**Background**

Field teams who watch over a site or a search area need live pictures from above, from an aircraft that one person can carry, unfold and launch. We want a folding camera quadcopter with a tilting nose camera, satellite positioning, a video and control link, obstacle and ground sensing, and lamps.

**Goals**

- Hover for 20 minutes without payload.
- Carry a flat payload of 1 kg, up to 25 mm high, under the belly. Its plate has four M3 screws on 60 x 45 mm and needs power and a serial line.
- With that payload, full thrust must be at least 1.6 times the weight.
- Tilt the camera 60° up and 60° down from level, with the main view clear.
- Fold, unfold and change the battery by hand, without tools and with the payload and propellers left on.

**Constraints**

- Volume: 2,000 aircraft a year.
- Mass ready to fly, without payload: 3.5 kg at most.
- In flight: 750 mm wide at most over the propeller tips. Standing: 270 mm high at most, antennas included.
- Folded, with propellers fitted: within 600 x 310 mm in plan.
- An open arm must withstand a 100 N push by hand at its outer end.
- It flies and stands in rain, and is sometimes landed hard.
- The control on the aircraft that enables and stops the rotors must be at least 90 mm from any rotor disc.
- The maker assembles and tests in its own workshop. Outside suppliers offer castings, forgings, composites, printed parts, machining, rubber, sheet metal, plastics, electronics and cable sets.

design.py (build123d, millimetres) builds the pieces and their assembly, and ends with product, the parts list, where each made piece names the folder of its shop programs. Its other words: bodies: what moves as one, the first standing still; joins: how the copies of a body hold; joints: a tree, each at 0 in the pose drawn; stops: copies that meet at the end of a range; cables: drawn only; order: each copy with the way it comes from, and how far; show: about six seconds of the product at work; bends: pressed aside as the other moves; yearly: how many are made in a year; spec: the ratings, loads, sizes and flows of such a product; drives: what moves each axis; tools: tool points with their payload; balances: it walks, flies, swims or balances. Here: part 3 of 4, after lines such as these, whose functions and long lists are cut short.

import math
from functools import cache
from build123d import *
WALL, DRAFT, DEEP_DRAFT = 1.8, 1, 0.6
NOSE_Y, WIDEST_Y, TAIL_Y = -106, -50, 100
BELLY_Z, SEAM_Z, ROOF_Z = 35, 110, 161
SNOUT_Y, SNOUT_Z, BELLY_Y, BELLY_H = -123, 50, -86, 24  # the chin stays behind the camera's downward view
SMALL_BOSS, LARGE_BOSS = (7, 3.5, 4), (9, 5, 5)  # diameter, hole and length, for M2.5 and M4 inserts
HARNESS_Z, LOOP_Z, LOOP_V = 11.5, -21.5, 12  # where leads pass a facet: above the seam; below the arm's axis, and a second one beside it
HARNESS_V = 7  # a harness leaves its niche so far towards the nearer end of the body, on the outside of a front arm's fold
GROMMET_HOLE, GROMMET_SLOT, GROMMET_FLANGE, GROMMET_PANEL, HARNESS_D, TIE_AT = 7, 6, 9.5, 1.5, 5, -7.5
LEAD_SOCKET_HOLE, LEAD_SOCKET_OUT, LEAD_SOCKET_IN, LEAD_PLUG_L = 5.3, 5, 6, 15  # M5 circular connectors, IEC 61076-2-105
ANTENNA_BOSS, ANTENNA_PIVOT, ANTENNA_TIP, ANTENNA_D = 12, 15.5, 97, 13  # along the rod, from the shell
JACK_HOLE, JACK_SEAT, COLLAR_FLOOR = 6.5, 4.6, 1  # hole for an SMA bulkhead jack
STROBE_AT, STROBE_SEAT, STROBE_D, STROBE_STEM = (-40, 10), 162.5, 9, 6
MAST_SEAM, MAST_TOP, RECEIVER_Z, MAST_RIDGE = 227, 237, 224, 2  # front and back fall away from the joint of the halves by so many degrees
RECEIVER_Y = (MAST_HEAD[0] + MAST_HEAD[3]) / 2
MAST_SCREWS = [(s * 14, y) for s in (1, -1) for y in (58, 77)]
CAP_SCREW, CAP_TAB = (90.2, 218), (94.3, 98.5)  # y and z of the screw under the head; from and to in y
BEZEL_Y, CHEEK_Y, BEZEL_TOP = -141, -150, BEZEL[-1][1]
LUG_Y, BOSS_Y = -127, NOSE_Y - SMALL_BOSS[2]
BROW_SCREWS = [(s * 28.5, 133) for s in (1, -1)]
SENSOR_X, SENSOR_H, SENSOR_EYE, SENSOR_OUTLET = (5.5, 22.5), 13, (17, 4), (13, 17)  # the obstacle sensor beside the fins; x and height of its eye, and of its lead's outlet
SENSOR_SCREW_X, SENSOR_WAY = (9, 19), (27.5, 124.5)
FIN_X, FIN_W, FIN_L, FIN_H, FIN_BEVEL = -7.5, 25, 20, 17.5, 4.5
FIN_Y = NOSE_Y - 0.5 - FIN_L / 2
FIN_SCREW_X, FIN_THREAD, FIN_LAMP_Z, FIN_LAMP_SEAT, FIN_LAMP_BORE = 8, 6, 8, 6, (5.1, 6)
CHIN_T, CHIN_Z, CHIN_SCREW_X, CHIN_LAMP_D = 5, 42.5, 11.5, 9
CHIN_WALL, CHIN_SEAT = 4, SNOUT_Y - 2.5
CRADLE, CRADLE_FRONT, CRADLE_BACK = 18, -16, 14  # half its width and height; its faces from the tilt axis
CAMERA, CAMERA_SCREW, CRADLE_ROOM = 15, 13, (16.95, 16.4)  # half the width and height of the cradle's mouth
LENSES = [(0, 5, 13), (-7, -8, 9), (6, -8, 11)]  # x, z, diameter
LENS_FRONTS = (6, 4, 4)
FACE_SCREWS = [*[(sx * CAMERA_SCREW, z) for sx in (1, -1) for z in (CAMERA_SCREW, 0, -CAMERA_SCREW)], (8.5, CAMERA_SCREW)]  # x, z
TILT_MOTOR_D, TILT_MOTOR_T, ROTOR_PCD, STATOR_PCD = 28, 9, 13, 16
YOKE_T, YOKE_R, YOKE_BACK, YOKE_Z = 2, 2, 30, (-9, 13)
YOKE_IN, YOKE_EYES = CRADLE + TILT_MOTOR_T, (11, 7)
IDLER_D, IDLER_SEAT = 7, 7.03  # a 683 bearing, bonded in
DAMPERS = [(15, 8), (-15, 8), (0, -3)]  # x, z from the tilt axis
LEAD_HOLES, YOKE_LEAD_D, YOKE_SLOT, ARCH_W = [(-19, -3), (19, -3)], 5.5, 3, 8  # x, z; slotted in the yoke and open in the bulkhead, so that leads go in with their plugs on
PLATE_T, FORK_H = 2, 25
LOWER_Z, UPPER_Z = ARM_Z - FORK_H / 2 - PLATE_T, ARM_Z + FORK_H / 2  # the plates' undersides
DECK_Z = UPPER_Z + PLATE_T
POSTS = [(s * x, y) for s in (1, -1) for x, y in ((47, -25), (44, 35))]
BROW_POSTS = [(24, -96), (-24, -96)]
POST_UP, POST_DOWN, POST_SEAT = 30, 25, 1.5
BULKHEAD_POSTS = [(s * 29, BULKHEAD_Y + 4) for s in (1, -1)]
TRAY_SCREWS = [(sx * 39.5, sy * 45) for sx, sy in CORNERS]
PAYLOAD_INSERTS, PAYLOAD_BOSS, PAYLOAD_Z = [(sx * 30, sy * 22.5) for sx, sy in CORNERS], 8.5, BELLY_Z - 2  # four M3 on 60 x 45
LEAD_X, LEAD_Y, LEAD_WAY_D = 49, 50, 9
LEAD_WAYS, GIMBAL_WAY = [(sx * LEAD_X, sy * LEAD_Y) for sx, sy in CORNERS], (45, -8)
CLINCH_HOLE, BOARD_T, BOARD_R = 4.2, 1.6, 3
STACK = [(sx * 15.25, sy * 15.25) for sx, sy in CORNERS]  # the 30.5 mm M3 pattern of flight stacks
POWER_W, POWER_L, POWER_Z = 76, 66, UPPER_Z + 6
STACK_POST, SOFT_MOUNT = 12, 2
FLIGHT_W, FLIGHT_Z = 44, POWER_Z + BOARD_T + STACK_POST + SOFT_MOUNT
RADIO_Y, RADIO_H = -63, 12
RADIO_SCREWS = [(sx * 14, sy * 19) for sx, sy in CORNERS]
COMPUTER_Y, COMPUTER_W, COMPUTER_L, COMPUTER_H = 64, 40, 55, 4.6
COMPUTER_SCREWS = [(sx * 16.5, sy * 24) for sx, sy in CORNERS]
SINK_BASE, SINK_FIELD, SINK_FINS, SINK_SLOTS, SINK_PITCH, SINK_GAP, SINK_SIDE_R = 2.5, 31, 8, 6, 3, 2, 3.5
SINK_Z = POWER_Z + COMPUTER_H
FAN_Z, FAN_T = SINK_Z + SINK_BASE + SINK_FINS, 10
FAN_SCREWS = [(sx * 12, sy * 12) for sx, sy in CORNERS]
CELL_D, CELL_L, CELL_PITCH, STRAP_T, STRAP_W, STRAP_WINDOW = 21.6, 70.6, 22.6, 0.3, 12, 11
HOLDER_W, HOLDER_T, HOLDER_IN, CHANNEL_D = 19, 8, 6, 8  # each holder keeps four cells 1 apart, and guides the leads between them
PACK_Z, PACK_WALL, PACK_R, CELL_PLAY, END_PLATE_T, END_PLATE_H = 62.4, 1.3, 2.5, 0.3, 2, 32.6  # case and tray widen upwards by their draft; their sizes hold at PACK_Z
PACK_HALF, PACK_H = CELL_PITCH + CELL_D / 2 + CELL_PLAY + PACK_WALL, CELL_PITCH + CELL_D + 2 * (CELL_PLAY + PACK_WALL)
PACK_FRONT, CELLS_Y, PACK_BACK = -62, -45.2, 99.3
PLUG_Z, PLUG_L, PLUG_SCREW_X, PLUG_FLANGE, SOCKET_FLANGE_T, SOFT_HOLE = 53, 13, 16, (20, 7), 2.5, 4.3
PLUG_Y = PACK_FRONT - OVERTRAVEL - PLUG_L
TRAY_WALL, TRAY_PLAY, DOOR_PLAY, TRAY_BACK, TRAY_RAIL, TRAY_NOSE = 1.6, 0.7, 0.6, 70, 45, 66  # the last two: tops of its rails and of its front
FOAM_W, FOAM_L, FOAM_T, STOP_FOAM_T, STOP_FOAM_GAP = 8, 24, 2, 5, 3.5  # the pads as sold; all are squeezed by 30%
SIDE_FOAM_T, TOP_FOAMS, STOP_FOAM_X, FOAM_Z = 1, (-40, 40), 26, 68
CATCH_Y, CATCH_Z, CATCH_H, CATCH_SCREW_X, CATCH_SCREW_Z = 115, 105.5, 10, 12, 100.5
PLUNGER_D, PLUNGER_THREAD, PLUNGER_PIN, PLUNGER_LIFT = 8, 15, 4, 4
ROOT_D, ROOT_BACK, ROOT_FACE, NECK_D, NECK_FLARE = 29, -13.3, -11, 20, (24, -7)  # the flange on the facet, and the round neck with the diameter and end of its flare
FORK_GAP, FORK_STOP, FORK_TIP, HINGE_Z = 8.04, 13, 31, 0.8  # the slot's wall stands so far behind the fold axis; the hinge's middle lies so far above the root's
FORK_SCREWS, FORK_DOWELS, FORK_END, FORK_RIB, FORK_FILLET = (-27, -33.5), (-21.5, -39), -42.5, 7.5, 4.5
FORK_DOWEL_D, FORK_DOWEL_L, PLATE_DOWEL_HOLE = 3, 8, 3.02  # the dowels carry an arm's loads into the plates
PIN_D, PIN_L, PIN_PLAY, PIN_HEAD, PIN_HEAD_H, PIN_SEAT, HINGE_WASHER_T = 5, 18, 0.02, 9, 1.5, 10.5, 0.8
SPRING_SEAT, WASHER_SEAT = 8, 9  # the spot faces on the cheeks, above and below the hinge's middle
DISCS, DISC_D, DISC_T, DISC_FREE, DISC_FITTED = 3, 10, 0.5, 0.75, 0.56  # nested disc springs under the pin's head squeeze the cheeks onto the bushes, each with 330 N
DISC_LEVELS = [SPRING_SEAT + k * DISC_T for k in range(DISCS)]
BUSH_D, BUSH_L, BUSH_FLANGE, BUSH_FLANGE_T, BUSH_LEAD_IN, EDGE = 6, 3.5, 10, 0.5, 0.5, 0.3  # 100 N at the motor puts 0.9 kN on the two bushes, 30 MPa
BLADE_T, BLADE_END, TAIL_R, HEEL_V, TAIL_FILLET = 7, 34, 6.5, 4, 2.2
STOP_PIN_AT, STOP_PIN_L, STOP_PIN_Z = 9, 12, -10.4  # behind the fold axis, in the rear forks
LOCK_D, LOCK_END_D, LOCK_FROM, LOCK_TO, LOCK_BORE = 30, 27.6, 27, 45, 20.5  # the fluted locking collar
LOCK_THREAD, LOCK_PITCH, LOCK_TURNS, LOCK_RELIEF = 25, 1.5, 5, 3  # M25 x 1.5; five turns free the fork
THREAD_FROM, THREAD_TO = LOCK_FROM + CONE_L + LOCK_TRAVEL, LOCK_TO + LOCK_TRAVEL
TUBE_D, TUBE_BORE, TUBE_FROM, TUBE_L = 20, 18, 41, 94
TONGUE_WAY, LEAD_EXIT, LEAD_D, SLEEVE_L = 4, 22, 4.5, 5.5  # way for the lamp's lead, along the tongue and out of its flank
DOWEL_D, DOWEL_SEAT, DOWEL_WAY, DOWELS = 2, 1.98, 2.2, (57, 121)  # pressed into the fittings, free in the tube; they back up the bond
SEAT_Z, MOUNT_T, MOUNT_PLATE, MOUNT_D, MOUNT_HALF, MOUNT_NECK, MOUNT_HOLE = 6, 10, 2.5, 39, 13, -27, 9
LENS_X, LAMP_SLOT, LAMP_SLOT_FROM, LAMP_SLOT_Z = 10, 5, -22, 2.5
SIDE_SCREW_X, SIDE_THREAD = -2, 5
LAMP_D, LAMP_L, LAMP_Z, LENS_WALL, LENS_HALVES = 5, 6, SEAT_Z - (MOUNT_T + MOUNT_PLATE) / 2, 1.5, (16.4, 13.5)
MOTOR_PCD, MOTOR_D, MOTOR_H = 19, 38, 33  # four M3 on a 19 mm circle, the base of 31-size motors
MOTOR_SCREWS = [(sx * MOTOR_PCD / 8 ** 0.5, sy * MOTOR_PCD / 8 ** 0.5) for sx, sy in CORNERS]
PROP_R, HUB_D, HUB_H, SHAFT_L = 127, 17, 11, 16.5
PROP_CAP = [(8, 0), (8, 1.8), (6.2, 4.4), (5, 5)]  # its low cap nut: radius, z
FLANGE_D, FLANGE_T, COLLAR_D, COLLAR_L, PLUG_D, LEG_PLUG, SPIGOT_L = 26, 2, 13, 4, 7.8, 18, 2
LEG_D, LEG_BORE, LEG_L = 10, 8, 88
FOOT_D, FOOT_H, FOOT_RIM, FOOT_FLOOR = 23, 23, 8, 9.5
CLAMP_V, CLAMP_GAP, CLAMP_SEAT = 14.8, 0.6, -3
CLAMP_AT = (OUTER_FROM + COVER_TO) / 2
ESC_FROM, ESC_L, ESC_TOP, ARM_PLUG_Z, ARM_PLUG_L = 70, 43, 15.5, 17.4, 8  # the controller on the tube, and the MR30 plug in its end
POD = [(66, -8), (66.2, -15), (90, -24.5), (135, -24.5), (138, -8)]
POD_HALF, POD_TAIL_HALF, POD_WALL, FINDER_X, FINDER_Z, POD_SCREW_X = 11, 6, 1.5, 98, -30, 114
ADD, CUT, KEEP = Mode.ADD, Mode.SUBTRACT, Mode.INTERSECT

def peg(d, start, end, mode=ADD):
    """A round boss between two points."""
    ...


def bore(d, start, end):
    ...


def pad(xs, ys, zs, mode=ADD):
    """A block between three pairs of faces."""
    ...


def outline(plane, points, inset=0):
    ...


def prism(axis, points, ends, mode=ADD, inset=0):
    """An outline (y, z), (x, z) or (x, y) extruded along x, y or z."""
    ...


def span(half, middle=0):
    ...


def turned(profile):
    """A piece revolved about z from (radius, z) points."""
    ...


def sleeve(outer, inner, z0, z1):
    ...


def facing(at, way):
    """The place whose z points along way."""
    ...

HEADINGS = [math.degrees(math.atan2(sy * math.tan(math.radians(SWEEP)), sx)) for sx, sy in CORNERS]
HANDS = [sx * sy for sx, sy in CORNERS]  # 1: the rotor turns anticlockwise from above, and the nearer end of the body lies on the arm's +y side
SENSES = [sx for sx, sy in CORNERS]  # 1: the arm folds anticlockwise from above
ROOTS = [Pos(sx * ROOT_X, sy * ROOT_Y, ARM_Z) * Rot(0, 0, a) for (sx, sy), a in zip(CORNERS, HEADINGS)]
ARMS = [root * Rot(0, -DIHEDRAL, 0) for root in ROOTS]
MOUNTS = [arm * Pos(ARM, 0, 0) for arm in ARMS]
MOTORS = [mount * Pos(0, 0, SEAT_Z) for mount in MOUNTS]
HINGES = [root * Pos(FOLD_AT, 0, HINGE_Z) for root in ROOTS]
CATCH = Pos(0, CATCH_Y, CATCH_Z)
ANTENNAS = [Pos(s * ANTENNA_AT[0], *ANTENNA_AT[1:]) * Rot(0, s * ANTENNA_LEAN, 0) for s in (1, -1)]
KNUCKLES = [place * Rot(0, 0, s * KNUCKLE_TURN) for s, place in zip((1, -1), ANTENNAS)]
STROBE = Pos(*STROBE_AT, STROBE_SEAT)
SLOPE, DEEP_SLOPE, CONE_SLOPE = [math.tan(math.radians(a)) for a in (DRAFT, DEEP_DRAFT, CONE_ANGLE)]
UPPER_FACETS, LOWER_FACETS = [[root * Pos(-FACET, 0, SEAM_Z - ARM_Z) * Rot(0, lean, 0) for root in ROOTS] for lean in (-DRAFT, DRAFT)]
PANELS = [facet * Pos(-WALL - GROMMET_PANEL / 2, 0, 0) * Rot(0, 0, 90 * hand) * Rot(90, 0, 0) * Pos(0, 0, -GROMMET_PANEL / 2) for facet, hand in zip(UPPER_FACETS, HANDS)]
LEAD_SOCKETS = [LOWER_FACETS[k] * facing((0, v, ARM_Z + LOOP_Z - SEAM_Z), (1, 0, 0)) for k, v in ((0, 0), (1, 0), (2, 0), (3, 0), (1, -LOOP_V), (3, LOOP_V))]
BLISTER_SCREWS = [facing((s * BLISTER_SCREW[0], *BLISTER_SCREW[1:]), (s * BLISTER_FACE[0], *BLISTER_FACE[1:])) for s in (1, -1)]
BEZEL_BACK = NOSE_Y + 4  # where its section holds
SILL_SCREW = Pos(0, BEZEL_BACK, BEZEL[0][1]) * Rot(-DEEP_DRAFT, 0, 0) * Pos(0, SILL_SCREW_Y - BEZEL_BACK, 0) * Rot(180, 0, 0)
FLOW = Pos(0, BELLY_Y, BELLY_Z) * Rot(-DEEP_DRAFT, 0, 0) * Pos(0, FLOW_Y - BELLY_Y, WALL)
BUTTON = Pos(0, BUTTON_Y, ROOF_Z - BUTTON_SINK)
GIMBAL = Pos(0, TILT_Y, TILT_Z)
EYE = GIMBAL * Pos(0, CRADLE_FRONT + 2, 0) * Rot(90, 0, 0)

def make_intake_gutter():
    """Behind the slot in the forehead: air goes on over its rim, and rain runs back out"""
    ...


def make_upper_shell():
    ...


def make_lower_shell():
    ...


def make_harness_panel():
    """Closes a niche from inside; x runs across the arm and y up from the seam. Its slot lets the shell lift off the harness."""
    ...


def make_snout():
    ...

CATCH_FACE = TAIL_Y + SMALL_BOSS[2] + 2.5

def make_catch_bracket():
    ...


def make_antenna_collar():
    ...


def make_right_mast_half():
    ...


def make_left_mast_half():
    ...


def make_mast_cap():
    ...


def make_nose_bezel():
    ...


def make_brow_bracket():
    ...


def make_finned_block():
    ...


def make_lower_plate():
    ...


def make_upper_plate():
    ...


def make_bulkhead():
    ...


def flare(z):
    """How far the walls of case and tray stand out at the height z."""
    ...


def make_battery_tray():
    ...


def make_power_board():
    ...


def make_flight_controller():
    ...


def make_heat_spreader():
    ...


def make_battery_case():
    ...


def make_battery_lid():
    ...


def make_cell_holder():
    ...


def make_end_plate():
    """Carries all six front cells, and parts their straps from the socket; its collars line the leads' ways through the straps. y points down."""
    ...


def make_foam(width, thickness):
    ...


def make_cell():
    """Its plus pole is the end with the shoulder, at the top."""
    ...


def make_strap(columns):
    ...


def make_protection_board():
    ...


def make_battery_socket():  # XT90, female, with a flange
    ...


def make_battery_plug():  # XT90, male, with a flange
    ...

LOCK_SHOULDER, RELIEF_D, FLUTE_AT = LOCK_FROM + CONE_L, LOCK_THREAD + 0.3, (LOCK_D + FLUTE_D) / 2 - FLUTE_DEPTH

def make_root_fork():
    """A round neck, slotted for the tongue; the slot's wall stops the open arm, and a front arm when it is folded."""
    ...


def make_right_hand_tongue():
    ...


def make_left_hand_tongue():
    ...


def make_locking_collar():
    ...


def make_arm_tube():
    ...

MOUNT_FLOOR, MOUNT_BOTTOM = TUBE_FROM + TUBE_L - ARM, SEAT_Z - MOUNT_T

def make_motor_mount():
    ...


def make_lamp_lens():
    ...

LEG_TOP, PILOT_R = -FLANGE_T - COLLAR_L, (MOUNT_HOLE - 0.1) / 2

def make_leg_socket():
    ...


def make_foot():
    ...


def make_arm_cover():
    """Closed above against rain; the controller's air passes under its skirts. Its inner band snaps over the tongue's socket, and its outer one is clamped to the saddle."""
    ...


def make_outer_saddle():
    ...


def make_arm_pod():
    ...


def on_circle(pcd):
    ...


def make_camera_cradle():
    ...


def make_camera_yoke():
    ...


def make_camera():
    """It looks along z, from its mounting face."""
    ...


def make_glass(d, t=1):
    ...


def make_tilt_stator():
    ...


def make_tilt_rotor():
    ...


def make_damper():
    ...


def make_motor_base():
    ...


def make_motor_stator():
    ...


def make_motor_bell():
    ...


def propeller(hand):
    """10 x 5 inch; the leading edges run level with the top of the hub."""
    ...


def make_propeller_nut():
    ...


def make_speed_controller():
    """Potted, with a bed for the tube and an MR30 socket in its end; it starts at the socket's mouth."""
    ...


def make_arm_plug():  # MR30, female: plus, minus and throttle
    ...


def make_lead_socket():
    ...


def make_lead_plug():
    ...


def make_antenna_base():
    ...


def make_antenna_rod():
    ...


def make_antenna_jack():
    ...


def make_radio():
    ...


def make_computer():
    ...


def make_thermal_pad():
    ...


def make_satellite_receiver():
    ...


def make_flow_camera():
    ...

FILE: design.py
def make_obstacle_sensor():
    """It stands on z = 0; its lead leaves a gland on top."""
    (x, z), (outlet_x, outlet_z) = SENSOR_EYE, SENSOR_OUTLET
    with BuildPart() as sensor:
        pad(SENSOR_X, (LUG_Y, NOSE_Y - 0.5), (0, SENSOR_H))
        fillet(sensor.edges().filter_by(Axis.Y), 1)
        prism("x", [(LUG_Y + 1, SENSOR_H - 1), (LUG_Y + 3, outlet_z), (BOSS_Y, outlet_z), (BOSS_Y, SENSOR_H - 1)], (SENSOR_X[0], outlet_x))
        peg(6.5, (x, LUG_Y - 1.5, z), (x, LUG_Y, z))
        bore(4.05, (x, LUG_Y - 1.5, z), (x, LUG_Y, z))
        for x in SENSOR_SCREW_X:
            bore(2.5, (x, FIN_Y, 0), (x, FIN_Y, FIN_THREAD))
    return sensor.part


def make_range_finder():
    with BuildPart() as finder:
        pad((-7, 7), (-6.5, 6.5), (0, 12))
        for x in (-3.5, 3.5):
            peg(5, (x, 0, -1.2), (x, 0, 0))
    return finder.part


def make_landing_lamp():
    r = CHIN_LAMP_D / 2
    return turned([(0, -3), (r, -3), (r, CHIN_T), (r - 1, CHIN_T + 1), (0, CHIN_T + 1.5)])


def make_lamp(d, length, body=(0, 0)):
    """An LED module: a domed lens on z = 0, and behind it a body of this diameter and length."""
    with BuildPart() as lamp:
        peg(d, (0, 0, 0), (0, 0, length))
        fillet(lamp.edges().sort_by(Axis.Z)[-1], 0.4 * d)
        if body[0]:
            peg(body[0], (0, 0, -body[1]), (0, 0, 0))
    return lamp.part


def make_plunger_body():
    with BuildPart() as body:
        peg(PLUNGER_D, (0, 0, -PLUNGER_THREAD), (0, 0, 0))
        chamfer(body.edges().group_by(Axis.Z)[0], 0.6)
        with BuildSketch():
            RegularPolygon(5, 6, major_radius=False)
        extrude(amount=5)
        bore(PLUNGER_PIN + 0.06, (0, 0, -PLUNGER_THREAD), (0, 0, 5))
    return body.part


def make_plunger_pin():
    r, tip = PLUNGER_PIN / 2, -PLUNGER_THREAD - PLUNGER_LIFT
    with BuildPart() as plunger:
        with BuildSketch(Plane.XZ):
            with BuildLine():
                Polyline((0, 22.3), (0, tip), (r - EDGE, tip), (r, tip + EDGE), (r, 5), (5.6, 5))
                neck = ThreePointArc((5.6, 5), (5.9, 10.5), (8.5, 14.7))
                rim = ThreePointArc(neck @ 1, (9, 16.4), (8.4, 18.2))
                ThreePointArc(rim @ 1, (4.6, 21.2), (0, 22.3))
            make_face()
        revolve(axis=Axis.Z)
    return plunger.part


def make_fan_frame():
    with BuildPart() as frame:
        with BuildSketch():
            RectangleRounded(30, 30, 2.5)
            Circle(13.8, mode=CUT)
            with Locations(*FAN_SCREWS):
                Circle(1.6, mode=CUT)
        extrude(amount=FAN_T)
        peg(16, (0, 0, 0), (0, 0, 1.8))
        with PolarLocations(0, 3):
            pad((7, 14.3), (-1.7, 1.7), (0, 1.8))
    return frame.part


def make_fan_rotor():
    with BuildPart() as rotor:
        peg(16, (0, 0, 2.2), (0, 0, FAN_T - 0.5))
        with PolarLocations(0, 7):
            prism("x", [(-3, 3), (-2.2, 3), (3, 9), (2.2, 9)], (7, 13))
    return rotor.part


def make_button_body():
    with BuildPart() as body:
        revolve(outline(Plane.XZ, [(0, -18), (5, -18), (5, -12), (6, -12), (6, 0), (7, 0), (7, 0.7), (6.2, 1.5), (4.6, 1.5), (4.6, -2.6), (0, -2.6)]), Axis.Z)
        with GridLocations(5, 0, 2, 1):
            pad((-0.25, 0.25), (-1.1, 1.1), (-23, -18))
    return body.part


def make_button_cap():
    return turned([(0, -1), (4.5, -1), (4.5, 1.55), (4.25, 1.8), (0, 1.8)])


def make_button_nut():
    with BuildPart() as nut:
        with BuildSketch(Plane.XY.offset(-WALL)):
            RegularPolygon(7, 6, major_radius=False)
            Circle(6.04, mode=CUT)
        extrude(amount=-3)
    return nut.part


def make_grommet(hole, inner, flange, panel, lip):
    r, rim = hole / 2, flange / 2
    half = [(inner / 2, lip), (rim - lip / 3, lip), (rim, 2 * lip / 3), (rim, 0), (r, 0)]
    return turned([*half, *[(x, -panel - z) for x, z in reversed(half)]])


def make_cable_tie():
    """Drawn tight round a harness that runs along x."""
    r = HARNESS_D / 2 + 0.05
    with BuildPart() as tie:
        peg(2 * r + 2, (-1.25, 0, 0), (1.25, 0, 0))
        pad((-2.35, 2.35), (-2.5, 2.5), (r, r + 3.6))
        bore(2 * r, (-1.25, 0, 0), (1.25, 0, 0))
    return tie.part


def make_soft_mount():
    top = 2 * SOFT_MOUNT + BOARD_T
    return turned([(1.5, 0), (3.2, 0), (3.2, SOFT_MOUNT), (2.15, SOFT_MOUNT), (2.15, top - SOFT_MOUNT), (3.2, top - SOFT_MOUNT), (3.2, top), (1.5, top)])


def make_bush():
    r, end = PIN_D / 2, BUSH_FLANGE_T - BUSH_L
    return turned([(r, end), (BUSH_D / 2 - 0.15, end), (BUSH_D / 2, end + EDGE), (BUSH_D / 2, 0), (BUSH_FLANGE / 2, 0), (BUSH_FLANGE / 2, BUSH_FLANGE_T), (r + EDGE, BUSH_FLANGE_T), (r, BUSH_FLANGE_T - EDGE)])


def make_hinge_pin():
    """A binding barrel: a ground sleeve with a low head, tapped M3 from its end."""
    r = (PIN_D - PIN_PLAY) / 2
    with BuildPart() as pin:
        revolve(outline(Plane.XZ, [(0, 8 - PIN_L), (1.5, 8 - PIN_L), (1.5, -PIN_L), (r - EDGE, -PIN_L), (r, EDGE - PIN_L), (r, 0), (PIN_HEAD / 2, 0), (PIN_HEAD / 2, PIN_HEAD_H - 0.5), (PIN_HEAD / 2 - 0.5, PIN_HEAD_H), (0, PIN_HEAD_H)]), Axis.Z)
        with BuildSketch(Plane.XY.offset(PIN_HEAD_H)):
            RegularPolygon(1.5, 6, major_radius=False)
        extrude(amount=-2.5, mode=CUT)
    return pin.part


def make_disc_spring():  # DIN 2093 A 10, at its free height
    return turned([(DISC_D / 2, 0), (DISC_D / 2, DISC_T), (PIN_D / 2 + 0.1, DISC_FREE), (PIN_D / 2 + 0.1, DISC_FREE - DISC_T)])


# ================================================================ standard parts
def socket_screw(d, length, head, key):
    """head: its outline above the bearing face; key: across the flats of its socket."""
    top = head[-1][1]
    with BuildPart() as screw:
        revolve(outline(Plane.XZ, [(0, -length), (0.38 * d, -length), (d / 2, 0.12 * d - length), (d / 2, 0), *head, (0, top)]), Axis.Z)
        with BuildSketch(Plane.XY.offset(top)):
            RegularPolygon(key / 2, 6, major_radius=False)
        extrude(amount=-0.55 * top, mode=CUT)
    return screw.part


def make_cap_screw(d, length):  # ISO 4762
    r, key = {2.5: (2.25, 2), 3: (2.75, 2.5), 4: (3.5, 3)}[d]
    return socket_screw(d, length, [(r, 0), (r, 0.9 * d), (r - 0.09 * d, d)], key)


def make_button_screw(d, length):  # ISO 7380
    r, h, key = {2.5: (2.35, 1.4, 1.5), 3: (2.85, 1.65, 2)}[d]
    return socket_screw(d, length, [(r, 0), (r, 0.15 * h), (0.91 * r, 0.4 * h), (0.7 * r, 0.76 * h), (0.43 * r, h)], key)


def make_pan_screw(d, length, point=0):  # ISO 7045, and with a point the screw for plastics
    r, h = {2: (2, 1.6), 2.2: (2.1, 1.83), 2.9: (2.75, 2.41)}[d]
    tip = [(0.1 * d, -length), (d / 2, 0.8 * d - length)] if point else [(0.38 * d, -length), (d / 2, 0.12 * d - length)]
    with BuildPart() as screw:
        revolve(outline(Plane.XZ, [(0, -length), *tip, (d / 2, 0), (r, 0), (r, h / 2), (0.63 * r, h), (0, h)]), Axis.Z)
        with PolarLocations(0, 2, 0, 180):
            pad((-r / 2, r / 2), (-0.22, 0.22), (h / 2, h), CUT)
    return screw.part


def make_nut(flats, d, height, collar=0):
    with BuildPart() as nut:
        with BuildSketch():
            RegularPolygon(flats / 2, 6, major_radius=False)
        extrude(amount=height)
        if collar:
            peg(flats - 0.7, (0, 0, height), (0, 0, height + collar))
        bore(d, (0, 0, 0), (0, 0, height + collar))
    return nut.part


def make_standoff(length):  # M3, with a 6 mm stud below
    with BuildPart() as post:
        with BuildSketch():
            RegularPolygon(2.75, 6, major_radius=False)
        extrude(amount=length)
        peg(3, (0, 0, -6), (0, 0, 0))
        bore(3, (0, 0, length - 8), (0, 0, length))
    return post.part


def make_clinch_nut():
    return turned([(1.5, -0.9), (CLINCH_HOLE / 2, -0.9), (CLINCH_HOLE / 2, 0), (3.15, 0), (3.15, 1.5), (1.5, 1.5)])


def make_dowel(d, length):
    c = d / 10
    return turned([(0, 0), (d / 2 - c, 0), (d / 2, c), (d / 2, length - c), (d / 2 - c, length), (0, length)])


# ================================================================ assembly
UP, DOWN, AHEAD, ASTERN, RIGHT, LEFT = (0, 0, 1), (0, 0, -1), (0, -1, 0), (0, 1, 0), (1, 0, 0), (-1, 0, 0)
FLIP = Rot(180, 0, 0)
PROPS = [motor * Rot(0, 0, -a) * Pos(0, 0, MOTOR_H) for motor, a in zip(MOTORS, HEADINGS)]
LEGS = [mount * Pos(0, 0, MOUNT_BOTTOM) for mount in MOUNTS]
CELL_ROWS = (CELLS_Y, CELLS_Y + CELL_L + STRAP_T)
CELL_COLUMNS = (-CELL_PITCH, 0, CELL_PITCH)
PACK_ENDS = (CELLS_Y - STRAP_T, CELL_ROWS[1] + CELL_L)
PROTECTION_Y, PROTECTION_Z = PACK_FRONT + PACK_WALL, PLUG_Z + 19
FRONT_WALL, BACK_WALL = Pos(0, PACK_FRONT, PACK_Z) * Rot(DEEP_DRAFT, 0, 0), Pos(0, PACK_BACK, PACK_Z) * Rot(-DEEP_DRAFT, 0, 0)  # of the battery's case
UNDER_BROW = BEZEL_TOP - WALL - DEEP_SLOPE * (BEZEL_BACK - FIN_Y)
PLUG_MOUNTS = [facing((s * PLUG_SCREW_X, PLUG_Y, PLUG_Z), AHEAD) for s in (1, -1)]


def astern(x, y, z):
    """The place whose z points astern and whose x stays across."""
    return Pos(x, y, z) * Rot(-90, 0, 0)


def cell_place(x, y, z):
    """The current runs astern in the outer columns and ahead in the middle one."""
    return astern(x, y, z) if x else astern(x, y + CELL_L, z) * FLIP


if __name__ == "__main__":
    fork, fork_dowel, hinge_pin, bush, disc_spring, hinge_washer = make_root_fork(), make_dowel(FORK_DOWEL_D, FORK_DOWEL_L), make_hinge_pin(), make_bush(), make_disc_spring(), sleeve(9, 3.2, 0, HINGE_WASHER_T)
    right_tongue, left_tongue, tube, cross_pin = make_right_hand_tongue(), make_left_hand_tongue(), make_arm_tube(), make_dowel(DOWEL_D, 22)
    locking_collar, stop_pin = make_locking_collar(), make_dowel(FORK_DOWEL_D, STOP_PIN_L)
    motor_mount, lens, navigation_lamp = make_motor_mount(), make_lamp_lens(), make_lamp(LAMP_D, LAMP_L)
    motor_base, stator, bell, motor_bearing = make_motor_base(), make_motor_stator(), make_motor_bell(), sleeve(11, 5.06, 0, 5)
    clockwise, anticlockwise, prop_washer, prop_nut = propeller(-1), propeller(1), sleeve(16, 5.1, 0, 1), make_propeller_nut()
    leg_socket, leg, foot = make_leg_socket(), sleeve(LEG_D, LEG_BORE, -LEG_L, 0), make_foot()
    cover, outer_saddle, esc, arm_plug = make_arm_cover(), make_outer_saddle(), make_speed_controller(), make_arm_plug()
    lead_socket, lead_nut, lead_plug = make_lead_socket(), make_nut(7, 5, 2), make_lead_plug()
    m25x4, m3x6, m3x8, m3x10, m3x16 = *[make_button_screw(d, n) for d, n in ((2.5, 4), (3, 6), (3, 8), (3, 10))], make_cap_screw(3, 16)
    m25x6, m25x12, m25x20, m4x40 = *[make_cap_screw(2.5, n) for n in (6, 12, 20)], make_cap_screw(4, 40)
    m2x4, m2x5, m2x6, short_tapper, small_tapper, large_tapper = *[make_pan_screw(2, n) for n in (4, 5, 6)], *[make_pan_screw(d, n, 1) for d, n in ((2.2, 6.5), (2.2, 9.5), (2.9, 9.5))]
    spacer, upper_post, lower_post, stack_post = sleeve(6, 3, 0, FORK_H), make_standoff(POST_UP), make_standoff(POST_DOWN), make_standoff(STACK_POST)
    clinch_nut, stack_standoff, computer_standoff = make_clinch_nut(), sleeve(CLINCH_HOLE, 3, 0, 6), sleeve(CLINCH_HOLE, 2.5, 0, 6)
    small_insert, payload_insert, large_insert = sleeve(3.5, 2.5, -4, 0), sleeve(4, 3, -4, 0), sleeve(5, 4, -5, 0)
    grommet, lead_grommet, yoke_grommet = make_grommet(GROMMET_HOLE, HARNESS_D + 0.1, GROMMET_FLANGE, GROMMET_PANEL, 1.8), make_grommet(LEAD_WAY_D, 6, 12, PLATE_T, 1.5), make_grommet(YOKE_LEAD_D, 3.5, 8, YOKE_T, 1.2)
    tie, panel, soft_mount, damper, small_glass, lead_sleeve = make_cable_tie(), make_harness_panel(), make_soft_mount(), make_damper(), make_glass(7), sleeve(LEAD_D - 0.05, 2.4, 0, SLEEVE_L)
    collar, antenna_base, antenna_rod, jack, jack_nut = make_antenna_collar(), make_antenna_base(), make_antenna_rod(), make_antenna_jack(), make_nut(8, 6.35, 2)
    cell, link, bridge, holder, foam, stop_foam = make_cell(), make_strap(1), make_strap(2), make_cell_holder(), make_foam(FOAM_W, FOAM_T), make_foam(10, STOP_FOAM_T)
    side_foam, brow_bracket = make_foam(FOAM_W, SIDE_FOAM_T), make_brow_bracket()

    assembly = Compound(children=[
        Pos(0, 0, LOWER_Z) * make_lower_plate(),  # Lower plate-1
        Pos(0, 0, UPPER_Z) * make_upper_plate(),  # Upper plate-1
        Pos() * make_bulkhead(),  # Bulkhead-1
        Pos() * make_battery_tray(),  # Battery tray-1
        Pos() * make_upper_shell(),  # Upper shell-1
        Pos() * make_lower_shell(),  # Lower shell-1
        Pos() * make_intake_gutter(),  # Intake gutter-1
        Pos() * make_snout(),  # Snout-1
        Pos() * make_catch_bracket(),  # Catch bracket-1
        Pos() * make_right_mast_half(),  # Right mast half-1
        Pos() * make_left_mast_half(),  # Left mast half-1
        Pos() * make_mast_cap(),  # Mast cap-1
        Pos() * make_nose_bezel(),  # Nose bezel-1
        Pos(FIN_X, FIN_Y, BEZEL_TOP) * make_finned_block(),  # Finned block-1
        *[Pos(x, 0, BEZEL_TOP) * brow_bracket for x, z in BROW_SCREWS],  # Brow bracket
        Pos(0, 0, BEZEL_TOP) * make_obstacle_sensor(),  # Obstacle sensor-1
        facing((SENSOR_EYE[0], LUG_Y, BEZEL_TOP + SENSOR_EYE[1]), AHEAD) * make_glass(4),  # Sensor lens-1
        *[Pos(x, y, LOWER_Z + PLATE_T) * spacer for x, y in POSTS],  # Spacer
        *[Pos(x, y, DECK_Z) * upper_post for x, y in POSTS + BROW_POSTS],  # Upper post
        *[Pos(x, y, LOWER_Z) * FLIP * lower_post for x, y in POSTS],  # Lower post
        *[Pos(x, y, UPPER_Z) * FLIP * clinch_nut for x, y in BROW_POSTS],  # Clinch nut
        *[Pos(x, y, DECK_Z + POST_UP + POST_SEAT) * m3x6 for x, y in POSTS + BROW_POSTS],  # Shell screw
        *[Pos(x, y, LOWER_Z - POST_DOWN - POST_SEAT) * FLIP * m3x6 for x, y in POSTS],  # Shell screw
        *[Pos(x, y, LOWER_Z) * FLIP * large_tapper for x, y in BULKHEAD_POSTS],  # Bulkhead screw
        *[Pos(x, y, DECK_Z) * large_tapper for x, y in BULKHEAD_POSTS],  # Bulkhead screw
        *[Pos(x, y, LOWER_Z + PLATE_T) * large_tapper for x, y in TRAY_SCREWS],  # Tray screw
        *[Pos(x, y, ROOF_Z - WALL) * FLIP * large_tapper for x, y in MAST_SCREWS],  # Mast screw
        facing((0, *CAP_SCREW), AHEAD) * small_tapper,  # Cap screw-1
        *[place * short_tapper for place in BLISTER_SCREWS],  # Panel screw
        *[Pos(x, y, PAYLOAD_Z) * FLIP * payload_insert for x, y in PAYLOAD_INSERTS],  # Payload insert
        *[facing((x, BOSS_Y, z), AHEAD) * small_insert for x, z in BROW_SCREWS],  # Shell insert
        *[astern(s * CATCH_SCREW_X, TAIL_Y + SMALL_BOSS[2], CATCH_SCREW_Z) * small_insert for s in (1, -1)],  # Shell insert
        *[astern(s * CATCH_SCREW_X, CATCH_FACE - DEEP_SLOPE * CATCH_H / 2, CATCH_SCREW_Z) * m25x6 for s in (1, -1)],  # Bracket screw
        *[facing((x, LUG_Y, z), AHEAD) * m25x20 for x, z in BROW_SCREWS],  # Brow screw
        SILL_SCREW * short_tapper,  # Bezel screw-1
        *[Pos(x, FIN_Y, UNDER_BROW) * FLIP * m25x6 for x in (*span(FIN_SCREW_X, FIN_X), *SENSOR_SCREW_X)],  # Block screw
        *[facing((s * CHIN_SCREW_X, BELLY_Y - LARGE_BOSS[2], CHIN_Z), AHEAD) * large_insert for s in (1, -1)],  # Chin insert
        *[facing((s * CHIN_SCREW_X, CHIN_SEAT, CHIN_Z), AHEAD) * m4x40 for s in (1, -1)],  # Chin screw
        facing((0, SNOUT_Y, CHIN_Z), AHEAD) * make_landing_lamp(),  # Landing lamp-1
        facing((FIN_X, FIN_Y - FIN_L / 2 + FIN_LAMP_SEAT, BEZEL_TOP + FIN_LAMP_Z), AHEAD) * make_lamp(LAMP_D, FIN_LAMP_SEAT + 1, (FIN_LAMP_BORE[1] - 0.1, 8)),  # Head lamp-1
        STROBE * make_lamp(STROBE_D, 6, (STROBE_STEM, 6)),  # Strobe-1
        *[place * panel for place in PANELS],  # Harness panel
        *[place * Pos(HARNESS_V, HARNESS_Z, GROMMET_PANEL) * grommet for place in PANELS],  # Harness grommet
        *[facet * Pos(TIE_AT, hand * HARNESS_V, HARNESS_Z) * tie for facet, hand in zip(UPPER_FACETS, HANDS)],  # Harness tie
        *[Pos(x, y, z + PLATE_T) * lead_grommet for z in (LOWER_Z, UPPER_Z) for x, y in LEAD_WAYS],  # Lead grommet
        Pos(*GIMBAL_WAY, DECK_Z) * lead_grommet,  # Lead grommet-9
        *[place * lead_socket for place in LEAD_SOCKETS],  # Lead socket
        *[place * Pos(0, 0, -WALL - 2) * lead_nut for place in LEAD_SOCKETS],  # Socket nut
        *[place * Pos(0, 0, LEAD_SOCKET_OUT) * lead_plug for place in LEAD_SOCKETS[:5]],  # Lead plug
        CATCH * make_plunger_body(),  # Catch body-1
        CATCH * make_plunger_pin(),  # Catch pin-1
        CATCH * Pos(0, 0, -CATCH_H - 4) * make_nut(13, PLUNGER_D, 4),  # Catch nut-1

        *[arm * fork for arm in ARMS],  # Root fork
        *[root * side * Pos(u, 0, FORK_H / 2 + PLATE_T - FORK_DOWEL_L) * fork_dowel for root in ROOTS for side in (Pos(), FLIP) for u in FORK_DOWELS],  # Fork dowel
        *[root * side * Pos(u, 0, FORK_H / 2 + PLATE_T) * m3x8 for side in (FLIP, Pos()) for root in ROOTS for u in FORK_SCREWS],  # Fork screw
        *[hinge * Pos(0, 0, z) * disc_spring for hinge in HINGES for z in DISC_LEVELS],  # Hinge spring
        *[hinge * Pos(0, 0, DISC_LEVELS[-1] + DISC_FITTED) * hinge_pin for hinge in HINGES],  # Hinge pin
        *[hinge * FLIP * Pos(0, 0, WASHER_SEAT) * hinge_washer for hinge in HINGES],  # Hinge washer
        *[hinge * FLIP * Pos(0, 0, WASHER_SEAT + HINGE_WASHER_T) * m3x8 for hinge in HINGES],  # Hinge screw
        *[hinge * Pos(-STOP_PIN_AT, 0, STOP_PIN_Z) * stop_pin for hinge in HINGES[2:]],  # Stop pin
        *[arm * locking_collar for arm in ARMS],  # Locking collar
        *[arm * right_tongue for arm in (ARMS[0], ARMS[3])],  # Right-hand tongue
        *[arm * left_tongue for arm in ARMS[1:3]],  # Left-hand tongue
        *[hinge * side * Pos(0, 0, BLADE_T / 2) * bush for hinge in HINGES for side in (Pos(), FLIP)],  # Hinge bush
        *[root * facing((LEAD_EXIT, -sense * NECK_D / 2, HINGE_Z), (0, sense, 0)) * lead_sleeve for root, sense in zip(ROOTS, SENSES)],  # Lead sleeve
        *[mount * facing((MOUNT_FLOOR, 0, 0), RIGHT) * lead_sleeve for mount in MOUNTS],  # Lead sleeve
        *[arm * Pos(TUBE_FROM, 0, 0) * tube for arm in ARMS],  # Arm tube
        *[arm * astern(u, -11, 0) * cross_pin for arm in ARMS for u in DOWELS],  # Cross pin
        *[arm * cover for arm in ARMS],  # Arm cover
        *[arm * outer_saddle for arm in (ARMS[0], *ARMS[2:])],  # Outer saddle
        ARMS[1] * make_arm_pod(),  # Arm pod-1
        ARMS[1] * Pos(FINDER_X, 0, FINDER_Z + POD_WALL) * make_range_finder(),  # Range finder-1
        *[arm * Pos(CLAMP_AT, v, CLAMP_SEAT) * FLIP * small_tapper for arm in ARMS for v in span(CLAMP_V)],  # Clamp screw
        ARMS[1] * Pos(POD_SCREW_X, 0, POD[2][1]) * FLIP * short_tapper,  # Panel screw-3
        *[arm * Pos(ESC_FROM, 0, 0) * esc for arm in ARMS],  # Speed controller
        *[arm * Pos(ESC_FROM, 0, ARM_PLUG_Z) * arm_plug for arm in ARMS],  # Arm plug
        *[mount * motor_mount for mount in MOUNTS],  # Motor mount
        *[mount * lens for mount in MOUNTS],  # Lamp lens
        *[mount * Pos(LENS_X, 0, LAMP_Z) * Rot(0, 90, 0) * navigation_lamp for mount in MOUNTS],  # Navigation lamp
        *[mount * facing((SIDE_SCREW_X, s * MOUNT_HALF, 0), (0, s, 0)) * m25x4 for mount in MOUNTS for s in (1, -1)],  # Mount screw
        *[place * leg_socket for place in LEGS],  # Leg socket
        *[place * Pos(0, 0, LEG_TOP) * leg for place in LEGS],  # Leg
        *[place * Pos(0, 0, LEG_TOP - LEG_L - FOOT_FLOOR) * foot for place in LEGS],  # Foot
        *[place * Pos(x, y, -FLANGE_T) * FLIP * m3x16 for place in LEGS for x, y in MOTOR_SCREWS],  # Motor screw
        *[motor * motor_base for motor in MOTORS],  # Motor base
        *[motor * stator for motor in MOTORS],  # Motor stator
        *[motor * Pos(0, 0, z) * motor_bearing for motor in MOTORS for z in (3, 21)],  # Motor bearing
        *[motor * bell for motor in MOTORS],  # Motor bell
        *[place * clockwise for place in PROPS[0::2]],  # Clockwise propeller
        *[place * anticlockwise for place in PROPS[1::2]],  # Anticlockwise propeller
        *[place * Pos(0, 0, HUB_H) * prop_washer for place in PROPS],  # Propeller washer
        *[place * Pos(0, 0, HUB_H + 1) * prop_nut for place in PROPS],  # Propeller nut

        GIMBAL * make_camera_yoke(),  # Camera yoke-1
        GIMBAL * make_camera_cradle(),  # Camera cradle-1
        EYE * make_camera(),  # Camera-1
        EYE * Pos(*LENSES[0][:2], LENS_FRONTS[0] - 1.5) * make_glass(11),  # Main lens-1
        *[EYE * Pos(x, y, LENS_FRONTS[1] - 1.5) * small_glass for x, y, d in LENSES[1:]],  # Small lens
        GIMBAL * make_tilt_stator(),  # Tilt stator-1
        GIMBAL * make_tilt_rotor(),  # Tilt rotor-1
        GIMBAL * facing((-YOKE_IN + 0.5, 0, 0), LEFT) * sleeve(IDLER_D, 4.9, 0, 3),  # Idler outer ring-1
        GIMBAL * facing((-YOKE_IN + 0.5, 0, 0), LEFT) * sleeve(4.3, 3, 0, 3),  # Idler inner ring-1
        GIMBAL * facing((-CRADLE + 0.5, 0, 0), LEFT) * make_dowel(3, 12),  # Idler pin-1
        *[GIMBAL * facing((CRADLE_ROOM[0] - DEEP_SLOPE * (CRADLE_BACK - y), y, z), LEFT) * m2x4 for y, z in on_circle(ROTOR_PCD)],  # Rotor screw
        *[GIMBAL * facing((YOKE_IN + YOKE_T, y, z), RIGHT) * m2x5 for y, z in on_circle(STATOR_PCD)],  # Stator screw

        *[GIMBAL * facing((x, CRADLE_FRONT, z), AHEAD) * m2x6 for x, z in FACE_SCREWS],  # Camera screw
        *[GIMBAL * astern(x, YOKE_BACK, z) * damper for x, z in DAMPERS],  # Damper
        *[GIMBAL * astern(x, YOKE_BACK, z) * yoke_grommet for x, z in LEAD_HOLES],  # Yoke grommet

        *[Pos(x, y, UPPER_Z) * stack_standoff for x, y in STACK],  # Stack standoff
        Pos(0, 0, POWER_Z) * make_power_board(),  # Power board-1
        *[Pos(x, y, POWER_Z + BOARD_T) * stack_post for x, y in STACK],  # Stack post
        *[Pos(x, y, FLIGHT_Z - SOFT_MOUNT) * soft_mount for x, y in STACK],  # Soft mount
        Pos(0, 0, FLIGHT_Z) * make_flight_controller(),  # Flight controller-1
        *[Pos(x, y, FLIGHT_Z + BOARD_T + SOFT_MOUNT) * m3x10 for x, y in STACK],  # Stack screw
        Pos(0, RADIO_Y, DECK_Z) * make_radio(),  # Radio-1
        *[Pos(x, RADIO_Y + y, UPPER_Z) * FLIP * m25x6 for x, y in RADIO_SCREWS],  # Radio screw
        *[Pos(x, COMPUTER_Y + y, UPPER_Z) * computer_standoff for x, y in COMPUTER_SCREWS],  # Computer standoff
        Pos(0, COMPUTER_Y, POWER_Z) * make_computer(),  # Computer-1
        Pos(0, COMPUTER_Y, SINK_Z) * make_thermal_pad(),  # Thermal pad-1
        Pos(0, COMPUTER_Y, SINK_Z) * make_heat_spreader(),  # Heat spreader-1
        *[Pos(x, COMPUTER_Y + y, SINK_Z + SINK_BASE) * m25x12 for x, y in COMPUTER_SCREWS],  # Spreader screw
        Pos(0, COMPUTER_Y, FAN_Z) * make_fan_frame(),  # Fan frame-1
        Pos(0, COMPUTER_Y, FAN_Z) * make_fan_rotor(),  # Fan rotor-1
        *[Pos(x, COMPUTER_Y + y, FAN_Z + FAN_T) * m3x16 for x, y in FAN_SCREWS],  # Fan screw
        Pos(0, RECEIVER_Y, RECEIVER_Z) * make_satellite_receiver(),  # Satellite receiver-1
        FLOW * make_flow_camera(),  # Flow camera-1
        BUTTON * make_button_body(),  # Button body-1
        BUTTON * make_button_cap(),  # Button cap-1
        BUTTON * make_button_nut(),  # Button nut-1
        *[place * collar for place in ANTENNAS],  # Antenna collar
        *[place * jack for place in ANTENNAS],  # Antenna jack
        *[place * Pos(0, 0, -JACK_SEAT - 2) * jack_nut for place in ANTENNAS],  # Jack nut
        *[place * antenna_base for place in KNUCKLES],  # Antenna base
        *[place * Pos(0, 0, ANTENNA_PIVOT) * antenna_rod for place in KNUCKLES],  # Antenna rod

        Pos(0, PLUG_Y, PLUG_Z) * make_battery_plug(),  # Battery plug-1
        *[place * soft_mount for place in PLUG_MOUNTS],  # Soft mount
        *[place * Pos(0, 0, 2 * SOFT_MOUNT + BOARD_T) * m3x8 for place in PLUG_MOUNTS],  # Plug screw
        *[Pos(s * (PACK_HALF + TRAY_PLAY + flare(FOAM_Z)), y, FOAM_Z) * Rot(0, s * (DEEP_DRAFT - 90), 90) * side_foam for s in (1, -1) for y in span(TRAY_SCREWS[0][1])],  # Side pad
        *[Pos(0, y, LOWER_Z) * Rot(180, 0, 90) * foam for y in TOP_FOAMS],  # Pack pad
        *[BACK_WALL * Pos(x, -PACK_WALL, 0) * Rot(90, 0, 0) * foam for x in CELL_COLUMNS],  # Pack pad
        *[FRONT_WALL * astern(x, -STOP_FOAM_GAP, PLUG_Z - PACK_Z) * stop_foam for x in span(STOP_FOAM_X)],  # Stop pad
        Pos() * make_battery_case(),  # Battery case-1
        Pos() * make_battery_lid(),  # Battery lid-1
        Pos(0, PACK_FRONT, PLUG_Z) * make_battery_socket(),  # Battery socket-1
        *[facing((s * PLUG_SCREW_X, PACK_FRONT, PLUG_Z), AHEAD) * small_tapper for s in (1, -1)],  # Socket screw
        FRONT_WALL * Pos(0, PACK_WALL, PROTECTION_Z - PACK_Z) * make_protection_board(),  # Protection board-1
        astern(0, PACK_ENDS[0], PACK_Z) * make_end_plate(),  # End plate-1
        *[astern(s * CELL_PITCH / 2, y + step, PACK_Z) * holder for y in CELL_ROWS for s in (-1, 1) for step in (HOLDER_IN, CELL_L - HOLDER_IN - HOLDER_T)],  # Cell holder
        *[cell_place(x, y, PACK_Z + s * CELL_PITCH / 2) * cell for y in CELL_ROWS for x in CELL_COLUMNS for s in (-1, 1)],  # Cell
        *[astern(x, CELLS_Y + CELL_L, PACK_Z) * link for x in CELL_COLUMNS],  # Link strap
        *[astern(s * CELL_PITCH, y, PACK_Z) * link for s, y in zip((-1, 1), PACK_ENDS)],  # Link strap
        *[astern(s * CELL_PITCH / 2, y, PACK_Z) * bridge for s, y in zip((1, -1), PACK_ENDS)],  # Bridge strap
    ])


# ================================================================ product
def copies(name, first, last=None):
    return [f"{name}-{k}" for k in range(first, (last or first) + 1)]


def share(name, n, each):
    """The copies of a piece that belong to arm n."""
    return copies(name, each * (n - 1) + 1, each * n)


def at(place, *point):
    return [round(v, 3) for v in (place * Pos(*point)).position]


def along(place, *way):
    return [round(v, 5) for v in ((place * Pos(*way)).position - place.position).normalized()]


def made(name, material, finish, **more):
    return {name: {"folder": name.lower().replace(" ", "_").replace("-", "_"), "material": material, "finish": finish, **more}}


def bought(name, material, finish, grams, threads=(), **more):
    return {"bought": name, "material": material, "finish": finish, "grams": grams, **({"threads": list(threads)} if threads else {}), **more}


def standard(name, finish="blackened steel"):
    return {"bought": name, "finish": finish}


def thread(d, pitch, start, end, male=False):
    return {"male": male, "d": d, "pitch": pitch, "from": list(start), "to": list(end)}


def post(length):
    return bought(f"male-female hexagon standoff M3 x {length} + 6, 5.5 across flats, aluminium", "aluminium", "black anodised", round(0.065 * length, 1),
                  [thread(3, 0.5, (0, 0, 0), (0, 0, -6), True), thread(3, 0.5, (0, 0, length), (0, 0, length - 8))])


def put(names, way=None, travel=30, place=Pos()):
    step = {"put": [names] if isinstance(names, str) else list(names)}
    return {**step, "from": along(place, *way), "travel": travel} if way else step


def group(name, steps, way, travel, place=Pos()):
    return [{"group": name, "steps": steps}, put("@" + name, way, travel, place)]


def cell_row(n):
    cells, holders = share("Cell", n, 6), share("Cell holder", n, 4)
    return [put(holders[0]), put(cells[:4], ASTERN, 20), put(holders[1], ASTERN, 20), put(holders[2:], RIGHT, 15), put(cells[4:], RIGHT, 15)]


NYLON, BLACK, CARBON = "#2b2e2b plastic", "black anodised", "#1d1f1d plastic"
MOTOR = "brushless propeller motor 38 x 33, stator 31 x 15, 640 KV, 25 V 30 A, M5 shaft"
TILT_MOTOR = "brushless gimbal motor 28 x 9 with magnetic encoder and driver, 12 V 2 W"
CAMERA_UNIT = "three-lens camera module 30 x 30 x 24, sealed, main lens 51 x 30 degrees, 5 V 1.5 W"
SENSOR = "time-of-flight distance sensor module 17 x 13 x 20.5, sealed, 8 m, 5 V 0.3 W"
ANTENNA = "dipole antenna 2.4 GHz with friction knuckle (torque hinge 0.1 N m), SMA"
JACK = "SMA bulkhead jack with nut"
FAN = "brushless fan motor with impeller and frame 30 x 30 x 10, 5 V 0.7 W"
ENABLE = "panel push button 12 mm, momentary, flush, 2 A"
PLUNGER = "index plunger M8x1, pin 4, travel 4, without rest position"
LEAD_SOCKET = "circular connector M5, 4 pins, keyed, sealed panel socket with nut, 60 V 1 A"
SMA = (6.35, 0.706)
NUMBERS = (1, 2, 3, 4)
SIDES = ("front right", "front left", "rear left", "rear right")
TONGUES = ("Right-hand tongue-1", "Left-hand tongue-1", "Left-hand tongue-2", "Right-hand tongue-2")
PROPELLERS = ("Clockwise propeller-1", "Anticlockwise propeller-1", "Clockwise propeller-2", "Anticlockwise propeller-2")
SADDLES = ("Outer saddle-1", "Arm pod-1", "Outer saddle-2", "Outer saddle-3")

pieces = {}
for name in ("Upper shell", "Lower shell", "Snout", "Catch bracket", "Bulkhead", "Camera cradle"):
    pieces |= made(name, "PA6-GF30", NYLON)
for name in ("Intake gutter", "Right mast half", "Left mast half", "Mast cap", "Nose bezel", "Arm cover", "Outer saddle", "Arm pod"):
    pieces |= made(name, "ASA", NYLON)
for name in ("Battery tray", "Battery case", "Battery lid", "Cell holder", "End plate"):
    pieces |= made(name, "PC-ABS V0", NYLON)
for name in ("Lower plate", "Upper plate", "Motor mount", "Finned block", "Heat spreader", "Antenna collar"):
    pieces |= made(name, "aluminium 6061-T6", BLACK)
for name in ("Root fork", "Leg socket"):
    pieces |= made(name, "aluminium 7075-T6", BLACK)
for name in ("Right-hand tongue", "Left-hand tongue"):
    pieces |= made(name, "aluminium 7075-T6", BLACK, threads=[thread(LOCK_THREAD, LOCK_PITCH, (THREAD_FROM, 0, 0), (THREAD_TO, 0, 0), True)])
pieces |= {
    **made("Camera yoke", "aluminium 5052-H32", BLACK),
    **made("Harness panel", "aluminium 5052-H32", BLACK),
    **made("Brow bracket", "aluminium 6063-T6", BLACK),
    **made("Locking collar", "aluminium 6061-T6", BLACK, threads=[thread(LOCK_THREAD, LOCK_PITCH, (LOCK_TO, 0, 0), (LOCK_SHOULDER + LOCK_RELIEF, 0, 0))]),
    **made("Lamp lens", "PC", "#dfe6dc plastic"),  # an opal grade that spreads the lamp's light
    **made("Power board", "FR4", "green plastic"),
    **made("Flight controller", "FR4", "green plastic"),
    "Arm tube": bought("roll-wrapped carbon fibre tube 20 x 18 x 94, cut and drilled", "carbon fibre", CARBON, 9),
    "Leg": bought("roll-wrapped carbon fibre tube 10 x 8 x 88", "carbon fibre", CARBON, 3.9),
    "Foot": bought("rubber ferrule for 10 mm tube, 23 x 23", "rubber EPDM", "black rubber", 4.9),
    "Motor base": bought(MOTOR, "aluminium 7075", BLACK, 15, [thread(3, 0.5, (x, y, 0), (x, y, 5)) for x, y in MOTOR_SCREWS]),
    "Motor stator": bought(MOTOR, "copper on silicon steel", "copper", 52),
    "Motor bearing": bought(MOTOR, "bearing steel", "steel", 1.8),
    "Motor bell": bought(MOTOR, "aluminium and steel", BLACK, 44, [thread(5, 0.8, (0, 0, MOTOR_H + 6), (0, 0, MOTOR_H + SHAFT_L), True)]),
    "Clockwise propeller": bought("propeller 10 x 5 inch, clockwise, bore 5", "glass-filled nylon", "#3a3d3a plastic", 15),
    "Anticlockwise propeller": bought("propeller 10 x 5 inch, anticlockwise, bore 5", "glass-filled nylon", "#3a3d3a plastic", 15),
    "Propeller washer": bought("serrated propeller washer 5.1 x 16 x 1", "aluminium", BLACK, 0.5),
    "Propeller nut": bought("low propeller cap M5, 16 x 5, with locking patch", "aluminium", BLACK, 1.8, [thread(5, 0.8, (0, 0, 0), (0, 0, PROP_CAP[-1][1]))]),
    "Speed controller": bought("brushless speed controller 6S 50 A, three-phase, DShot, potted, current limit set to 23 A, with MR30 socket", "circuit board and epoxy", "black plastic", 14),
    "Arm plug": bought("MR30 connector, female, three poles, keyed, 30 A", "PA6 and brass", "yellow plastic", 1),
    "Lead socket": bought(LEAD_SOCKET, "brass", "nickel", 1.1, [thread(5, 0.5, (0, 0, 0), (0, 0, -LEAD_SOCKET_IN), True), thread(5, 0.5, (0, 0, LEAD_SOCKET_OUT), (0, 0, 1))]),
    "Socket nut": bought(LEAD_SOCKET, "brass", "nickel", 0.35, [thread(5, 0.5, (0, 0, 0), (0, 0, 2))]),
    "Lead plug": bought("circular connector M5, 4 pins, keyed, moulded cable plug, 60 V 1 A", "TPU and brass", "black plastic", 1.3, [thread(5, 0.5, (0, 0, 0), (0, 0, -3.2), True)]),
    "Hinge bush": bought("flanged polymer plain bush 5 x 6 x 3.5, flange 10 x 0.5", "pa66, fibre-filled, self-lubricating", "dark grey plastic", 0.08),
    "Hinge pin": bought("binding barrel 5 f7 x 18, M3, low head 9, hardened and ground", "stainless steel 420", "stainless steel", 2.8, [thread(3, 0.5, (0, 0, -PIN_L), (0, 0, 8 - PIN_L))]),
    "Hinge spring": bought("disc spring DIN 2093 A, 10 x 5.2 x 0.5, 330 N", "stainless spring steel 301", "stainless steel", 0.22, flexible=True),
    "Hinge washer": bought("large washer DIN 9021 M3, 3.2 x 9 x 0.8", "stainless steel 304", "stainless steel", 0.35),
    "Stop pin": bought("hardened dowel pin 3 m6 x 12, martensitic stainless C1, ISO 8734", "stainless steel 420", "stainless steel", 0.66),
    "Cross pin": standard("ISO2338 2x22", "stainless steel"),
    "Fork dowel": standard("ISO2338 3x8", "stainless steel"),
    "Catch body": bought(PLUNGER, "zinc steel", "zinc steel", 6, [thread(PLUNGER_D, 1, (0, 0, -1), (0, 0, -PLUNGER_THREAD), True)]),
    "Catch pin": bought(PLUNGER, "steel pin, blackened, with a pa6 knob", "black", 6),
    "Catch nut": standard("ISO4035 M8x1", "zinc steel"),
    "Navigation lamp": bought("LED lamp module 5 x 6, wide angle, 12 V 0.5 W", "acrylic and aluminium", "clear", 0.3),  # red to port, green to starboard, white astern
    "Head lamp": bought("LED lamp module 6 x 15, 12 V 1 W, 100 lm", "acrylic and aluminium", "clear", 0.8),
    "Strobe": bought("LED strobe module 9 x 12, sealed, side-emitting dome, 12 V 0.3 W in flashes of 300 lm", "acrylic and aluminium", "clear", 0.9),
    "Landing lamp": bought("LED lamp module 9 x 9 with a prism that turns its beam 45 degrees down, 12 V 1 W, 100 lm", "acrylic and aluminium", "#d5dad2 plastic", 1.2),
    "Harness grommet": bought("split rubber grommet for a 7 mm hole, 7 x 5, 1.5 mm panel", "rubber", "black rubber", 0.5, flexible=True),
    "Harness tie": bought("cable tie 2.5 x 100, nylon, 80 N", "pa66", "black plastic", 0.1, flexible=True),  # behind the grommet it takes a pull off the solder joints
    "Lead grommet": bought("rubber grommet 9 x 6, for a 2 mm panel", "rubber", "black rubber", 0.4, flexible=True),
    "Yoke grommet": bought("split rubber grommet 5.5 x 3.5, for a 2 mm panel", "rubber", "black rubber", 0.15, flexible=True),
    "Lead sleeve": bought("split silicone cable bush 4.5 x 2.4 x 5.5", "silicone", "black rubber", 0.07, flexible=True),
    "Soft mount": bought("anti-vibration grommet M3 for flight controllers", "silicone", "black rubber", 0.15, flexible=True),
    "Damper": bought("gimbal damper ball 7.6 x 6, for 4 mm holes", "silicone", "black rubber", 0.3, flexible=True),
    "Pack pad": bought("self-adhesive foam pad 8 x 24 x 2, faced with sliding film", "foam", "black rubber", 0.12),  # 13 N each, as squeezed
    "Side pad": bought("self-adhesive foam pad 8 x 24 x 1, faced with sliding film", "foam", "black rubber", 0.06),
    "Stop pad": bought("self-adhesive foam pad 10 x 24 x 5", "foam", "black rubber", 0.35),  # 17 N each, as squeezed
    "Spacer": bought("aluminium round spacer M3 x 25, threaded, outside 6", "aluminium", "plain aluminium", 1.51, [thread(3, 0.5, (0, 0, 0), (0, 0, FORK_H))]),
    "Upper post": post(POST_UP),
    "Lower post": post(POST_DOWN),
    "Stack post": post(STACK_POST),
    "Clinch nut": standard("CLINCH M3", "stainless steel"),
    "Stack standoff": standard("STANDOFF M3x6", "stainless steel"),
    "Computer standoff": standard("STANDOFF M2.5x6", "stainless steel"),
    "Shell insert": standard("INSERT M2.5x4", "brass"),
    "Payload insert": standard("INSERT M3x4", "brass"),
    "Chin insert": standard("INSERT M4x5", "brass"),
    # Every machine screw and every nut without an insert is set with medium threadlocker
    "Shell screw": standard("ISO7380 M3x6", "stainless steel"),
    "Plug screw": standard("ISO7380 M3x8"),  # run down until it touches the soft mount
    "Hinge screw": standard("ISO7380 M3x8", "stainless steel"),  # drawn up until the disc springs stand at their fitted height
    "Mount screw": standard("ISO7380 M2.5x4", "stainless steel"),
    "Fork screw": standard("ISO7380 M3x8"),
    "Stack screw": standard("ISO7380 M3x10"),  # run down until it touches the soft mount
    "Motor screw": standard("ISO4762 M3x16"),
    "Fan screw": standard("ISO4762 M3x16"),
    "Block screw": standard("ISO4762 M2.5x6"),
    "Radio screw": standard("ISO4762 M2.5x6"),
    "Bracket screw": standard("ISO4762 M2.5x6"),
    "Spreader screw": standard("ISO4762 M2.5x12"),
    "Brow screw": standard("ISO4762 M2.5x20", "stainless steel"),
    "Chin screw": standard("ISO4762 M4x40", "stainless steel"),
    "Rotor screw": standard("ISO7045 M2x4"),
    "Stator screw": standard("ISO7045 M2x5"),
    "Camera screw": standard("ISO7045 M2x6", "stainless steel"),
    **{name: standard("TAPPING 2.2x9.5") for name in ("Clamp screw", "Socket screw", "Cap screw")},
    **{name: standard("TAPPING 2.2x6.5") for name in ("Panel screw", "Bezel screw")},
    **{name: standard("TAPPING 2.9x9.5") for name in ("Bulkhead screw", "Tray screw", "Mast screw")},
    "Camera": bought(CAMERA_UNIT, "aluminium", BLACK, 34, [thread(2, 0.4, (x, y, 0), (x, y, -5)) for x, y in FACE_SCREWS]),
    "Main lens": bought(CAMERA_UNIT, "glass", "#c9d6cc plastic", 0.3),
    "Small lens": bought(CAMERA_UNIT, "glass", "#4d5660 plastic", 0.1),
    "Tilt stator": bought(TILT_MOTOR, "aluminium and copper", BLACK, 13, [thread(2, 0.4, (YOKE_IN, y, z), (YOKE_IN - 4, y, z)) for y, z in on_circle(STATOR_PCD)]),
    "Tilt rotor": bought(TILT_MOTOR, "aluminium and steel", BLACK, 9, [thread(2, 0.4, (CRADLE, y, z), (CRADLE + 3.2, y, z)) for y, z in on_circle(ROTOR_PCD)]),
    "Idler outer ring": standard("BEARING 683", "stainless steel"),
    "Idler inner ring": standard("BEARING 683", "stainless steel"),
    "Idler pin": standard("ISO2338 3x12", "stainless steel"),
    "Radio": bought("video and control radio module 36 x 48, 12 V 5 W", "aluminium", BLACK, 34, [thread(2.5, 0.45, (x, y, 0), (x, y, 6)) for x, y in RADIO_SCREWS]),
    "Computer": bought("computer module 40 x 55 on its carrier board 54 x 55 with keyed sockets, conformal coated, 5 V 7 W", "circuit board", "green plastic", 26),
    "Thermal pad": bought("self-adhesive thermal pad 16 x 16 x 1.5", "silicone", "grey rubber", 1),
    "Fan frame": bought(FAN, "pbt, glass-filled", "black plastic", 5.2),
    "Fan rotor": bought(FAN, "pbt, glass-filled, on a steel ring magnet", "dark grey plastic", 3.6),
    "Satellite receiver": bought("satellite receiver module with compass and patch antenna 22 x 22, 5 V 0.2 W", "ceramic and circuit board", "#b9a58a plastic", 12),
    "Flow camera": bought("optical flow sensor module 26 x 13, sealed, 5 V 0.3 W", "ABS", "black plastic", 4),
    "Obstacle sensor": bought(SENSOR, "ABS", "black plastic", 5, [thread(2.5, 0.45, (x, FIN_Y, 0), (x, FIN_Y, FIN_THREAD)) for x in SENSOR_SCREW_X]),
    "Sensor lens": bought(SENSOR, "glass", "#4d5660 plastic", 0.03),
    "Range finder": bought("laser range finder module 14 x 13 x 12, 5 V 0.4 W", "ABS", "black plastic", 4),
    "Button body": bought(ENABLE, "stainless steel 304", "blackened steel", 5, [thread(12, 0.75, (0, 0, 0), (0, 0, -12), True)]),
    "Button cap": bought(ENABLE, "stainless steel 304", "stainless steel", 0.8),
    "Button nut": bought(ENABLE, "nickel brass", "nickel", 1.1, [thread(12, 0.75, (0, 0, -WALL), (0, 0, -WALL - 3))]),
    "Antenna jack": bought(JACK, "brass", "gold", 3, [thread(*SMA, (0, 0, 0), (0, 0, -7), True), thread(*SMA, (0, 0, 2), (0, 0, 7.5), True)]),
    "Jack nut": bought(JACK, "brass", "gold", 0.4, [thread(*SMA, (0, 0, 0), (0, 0, 2))]),
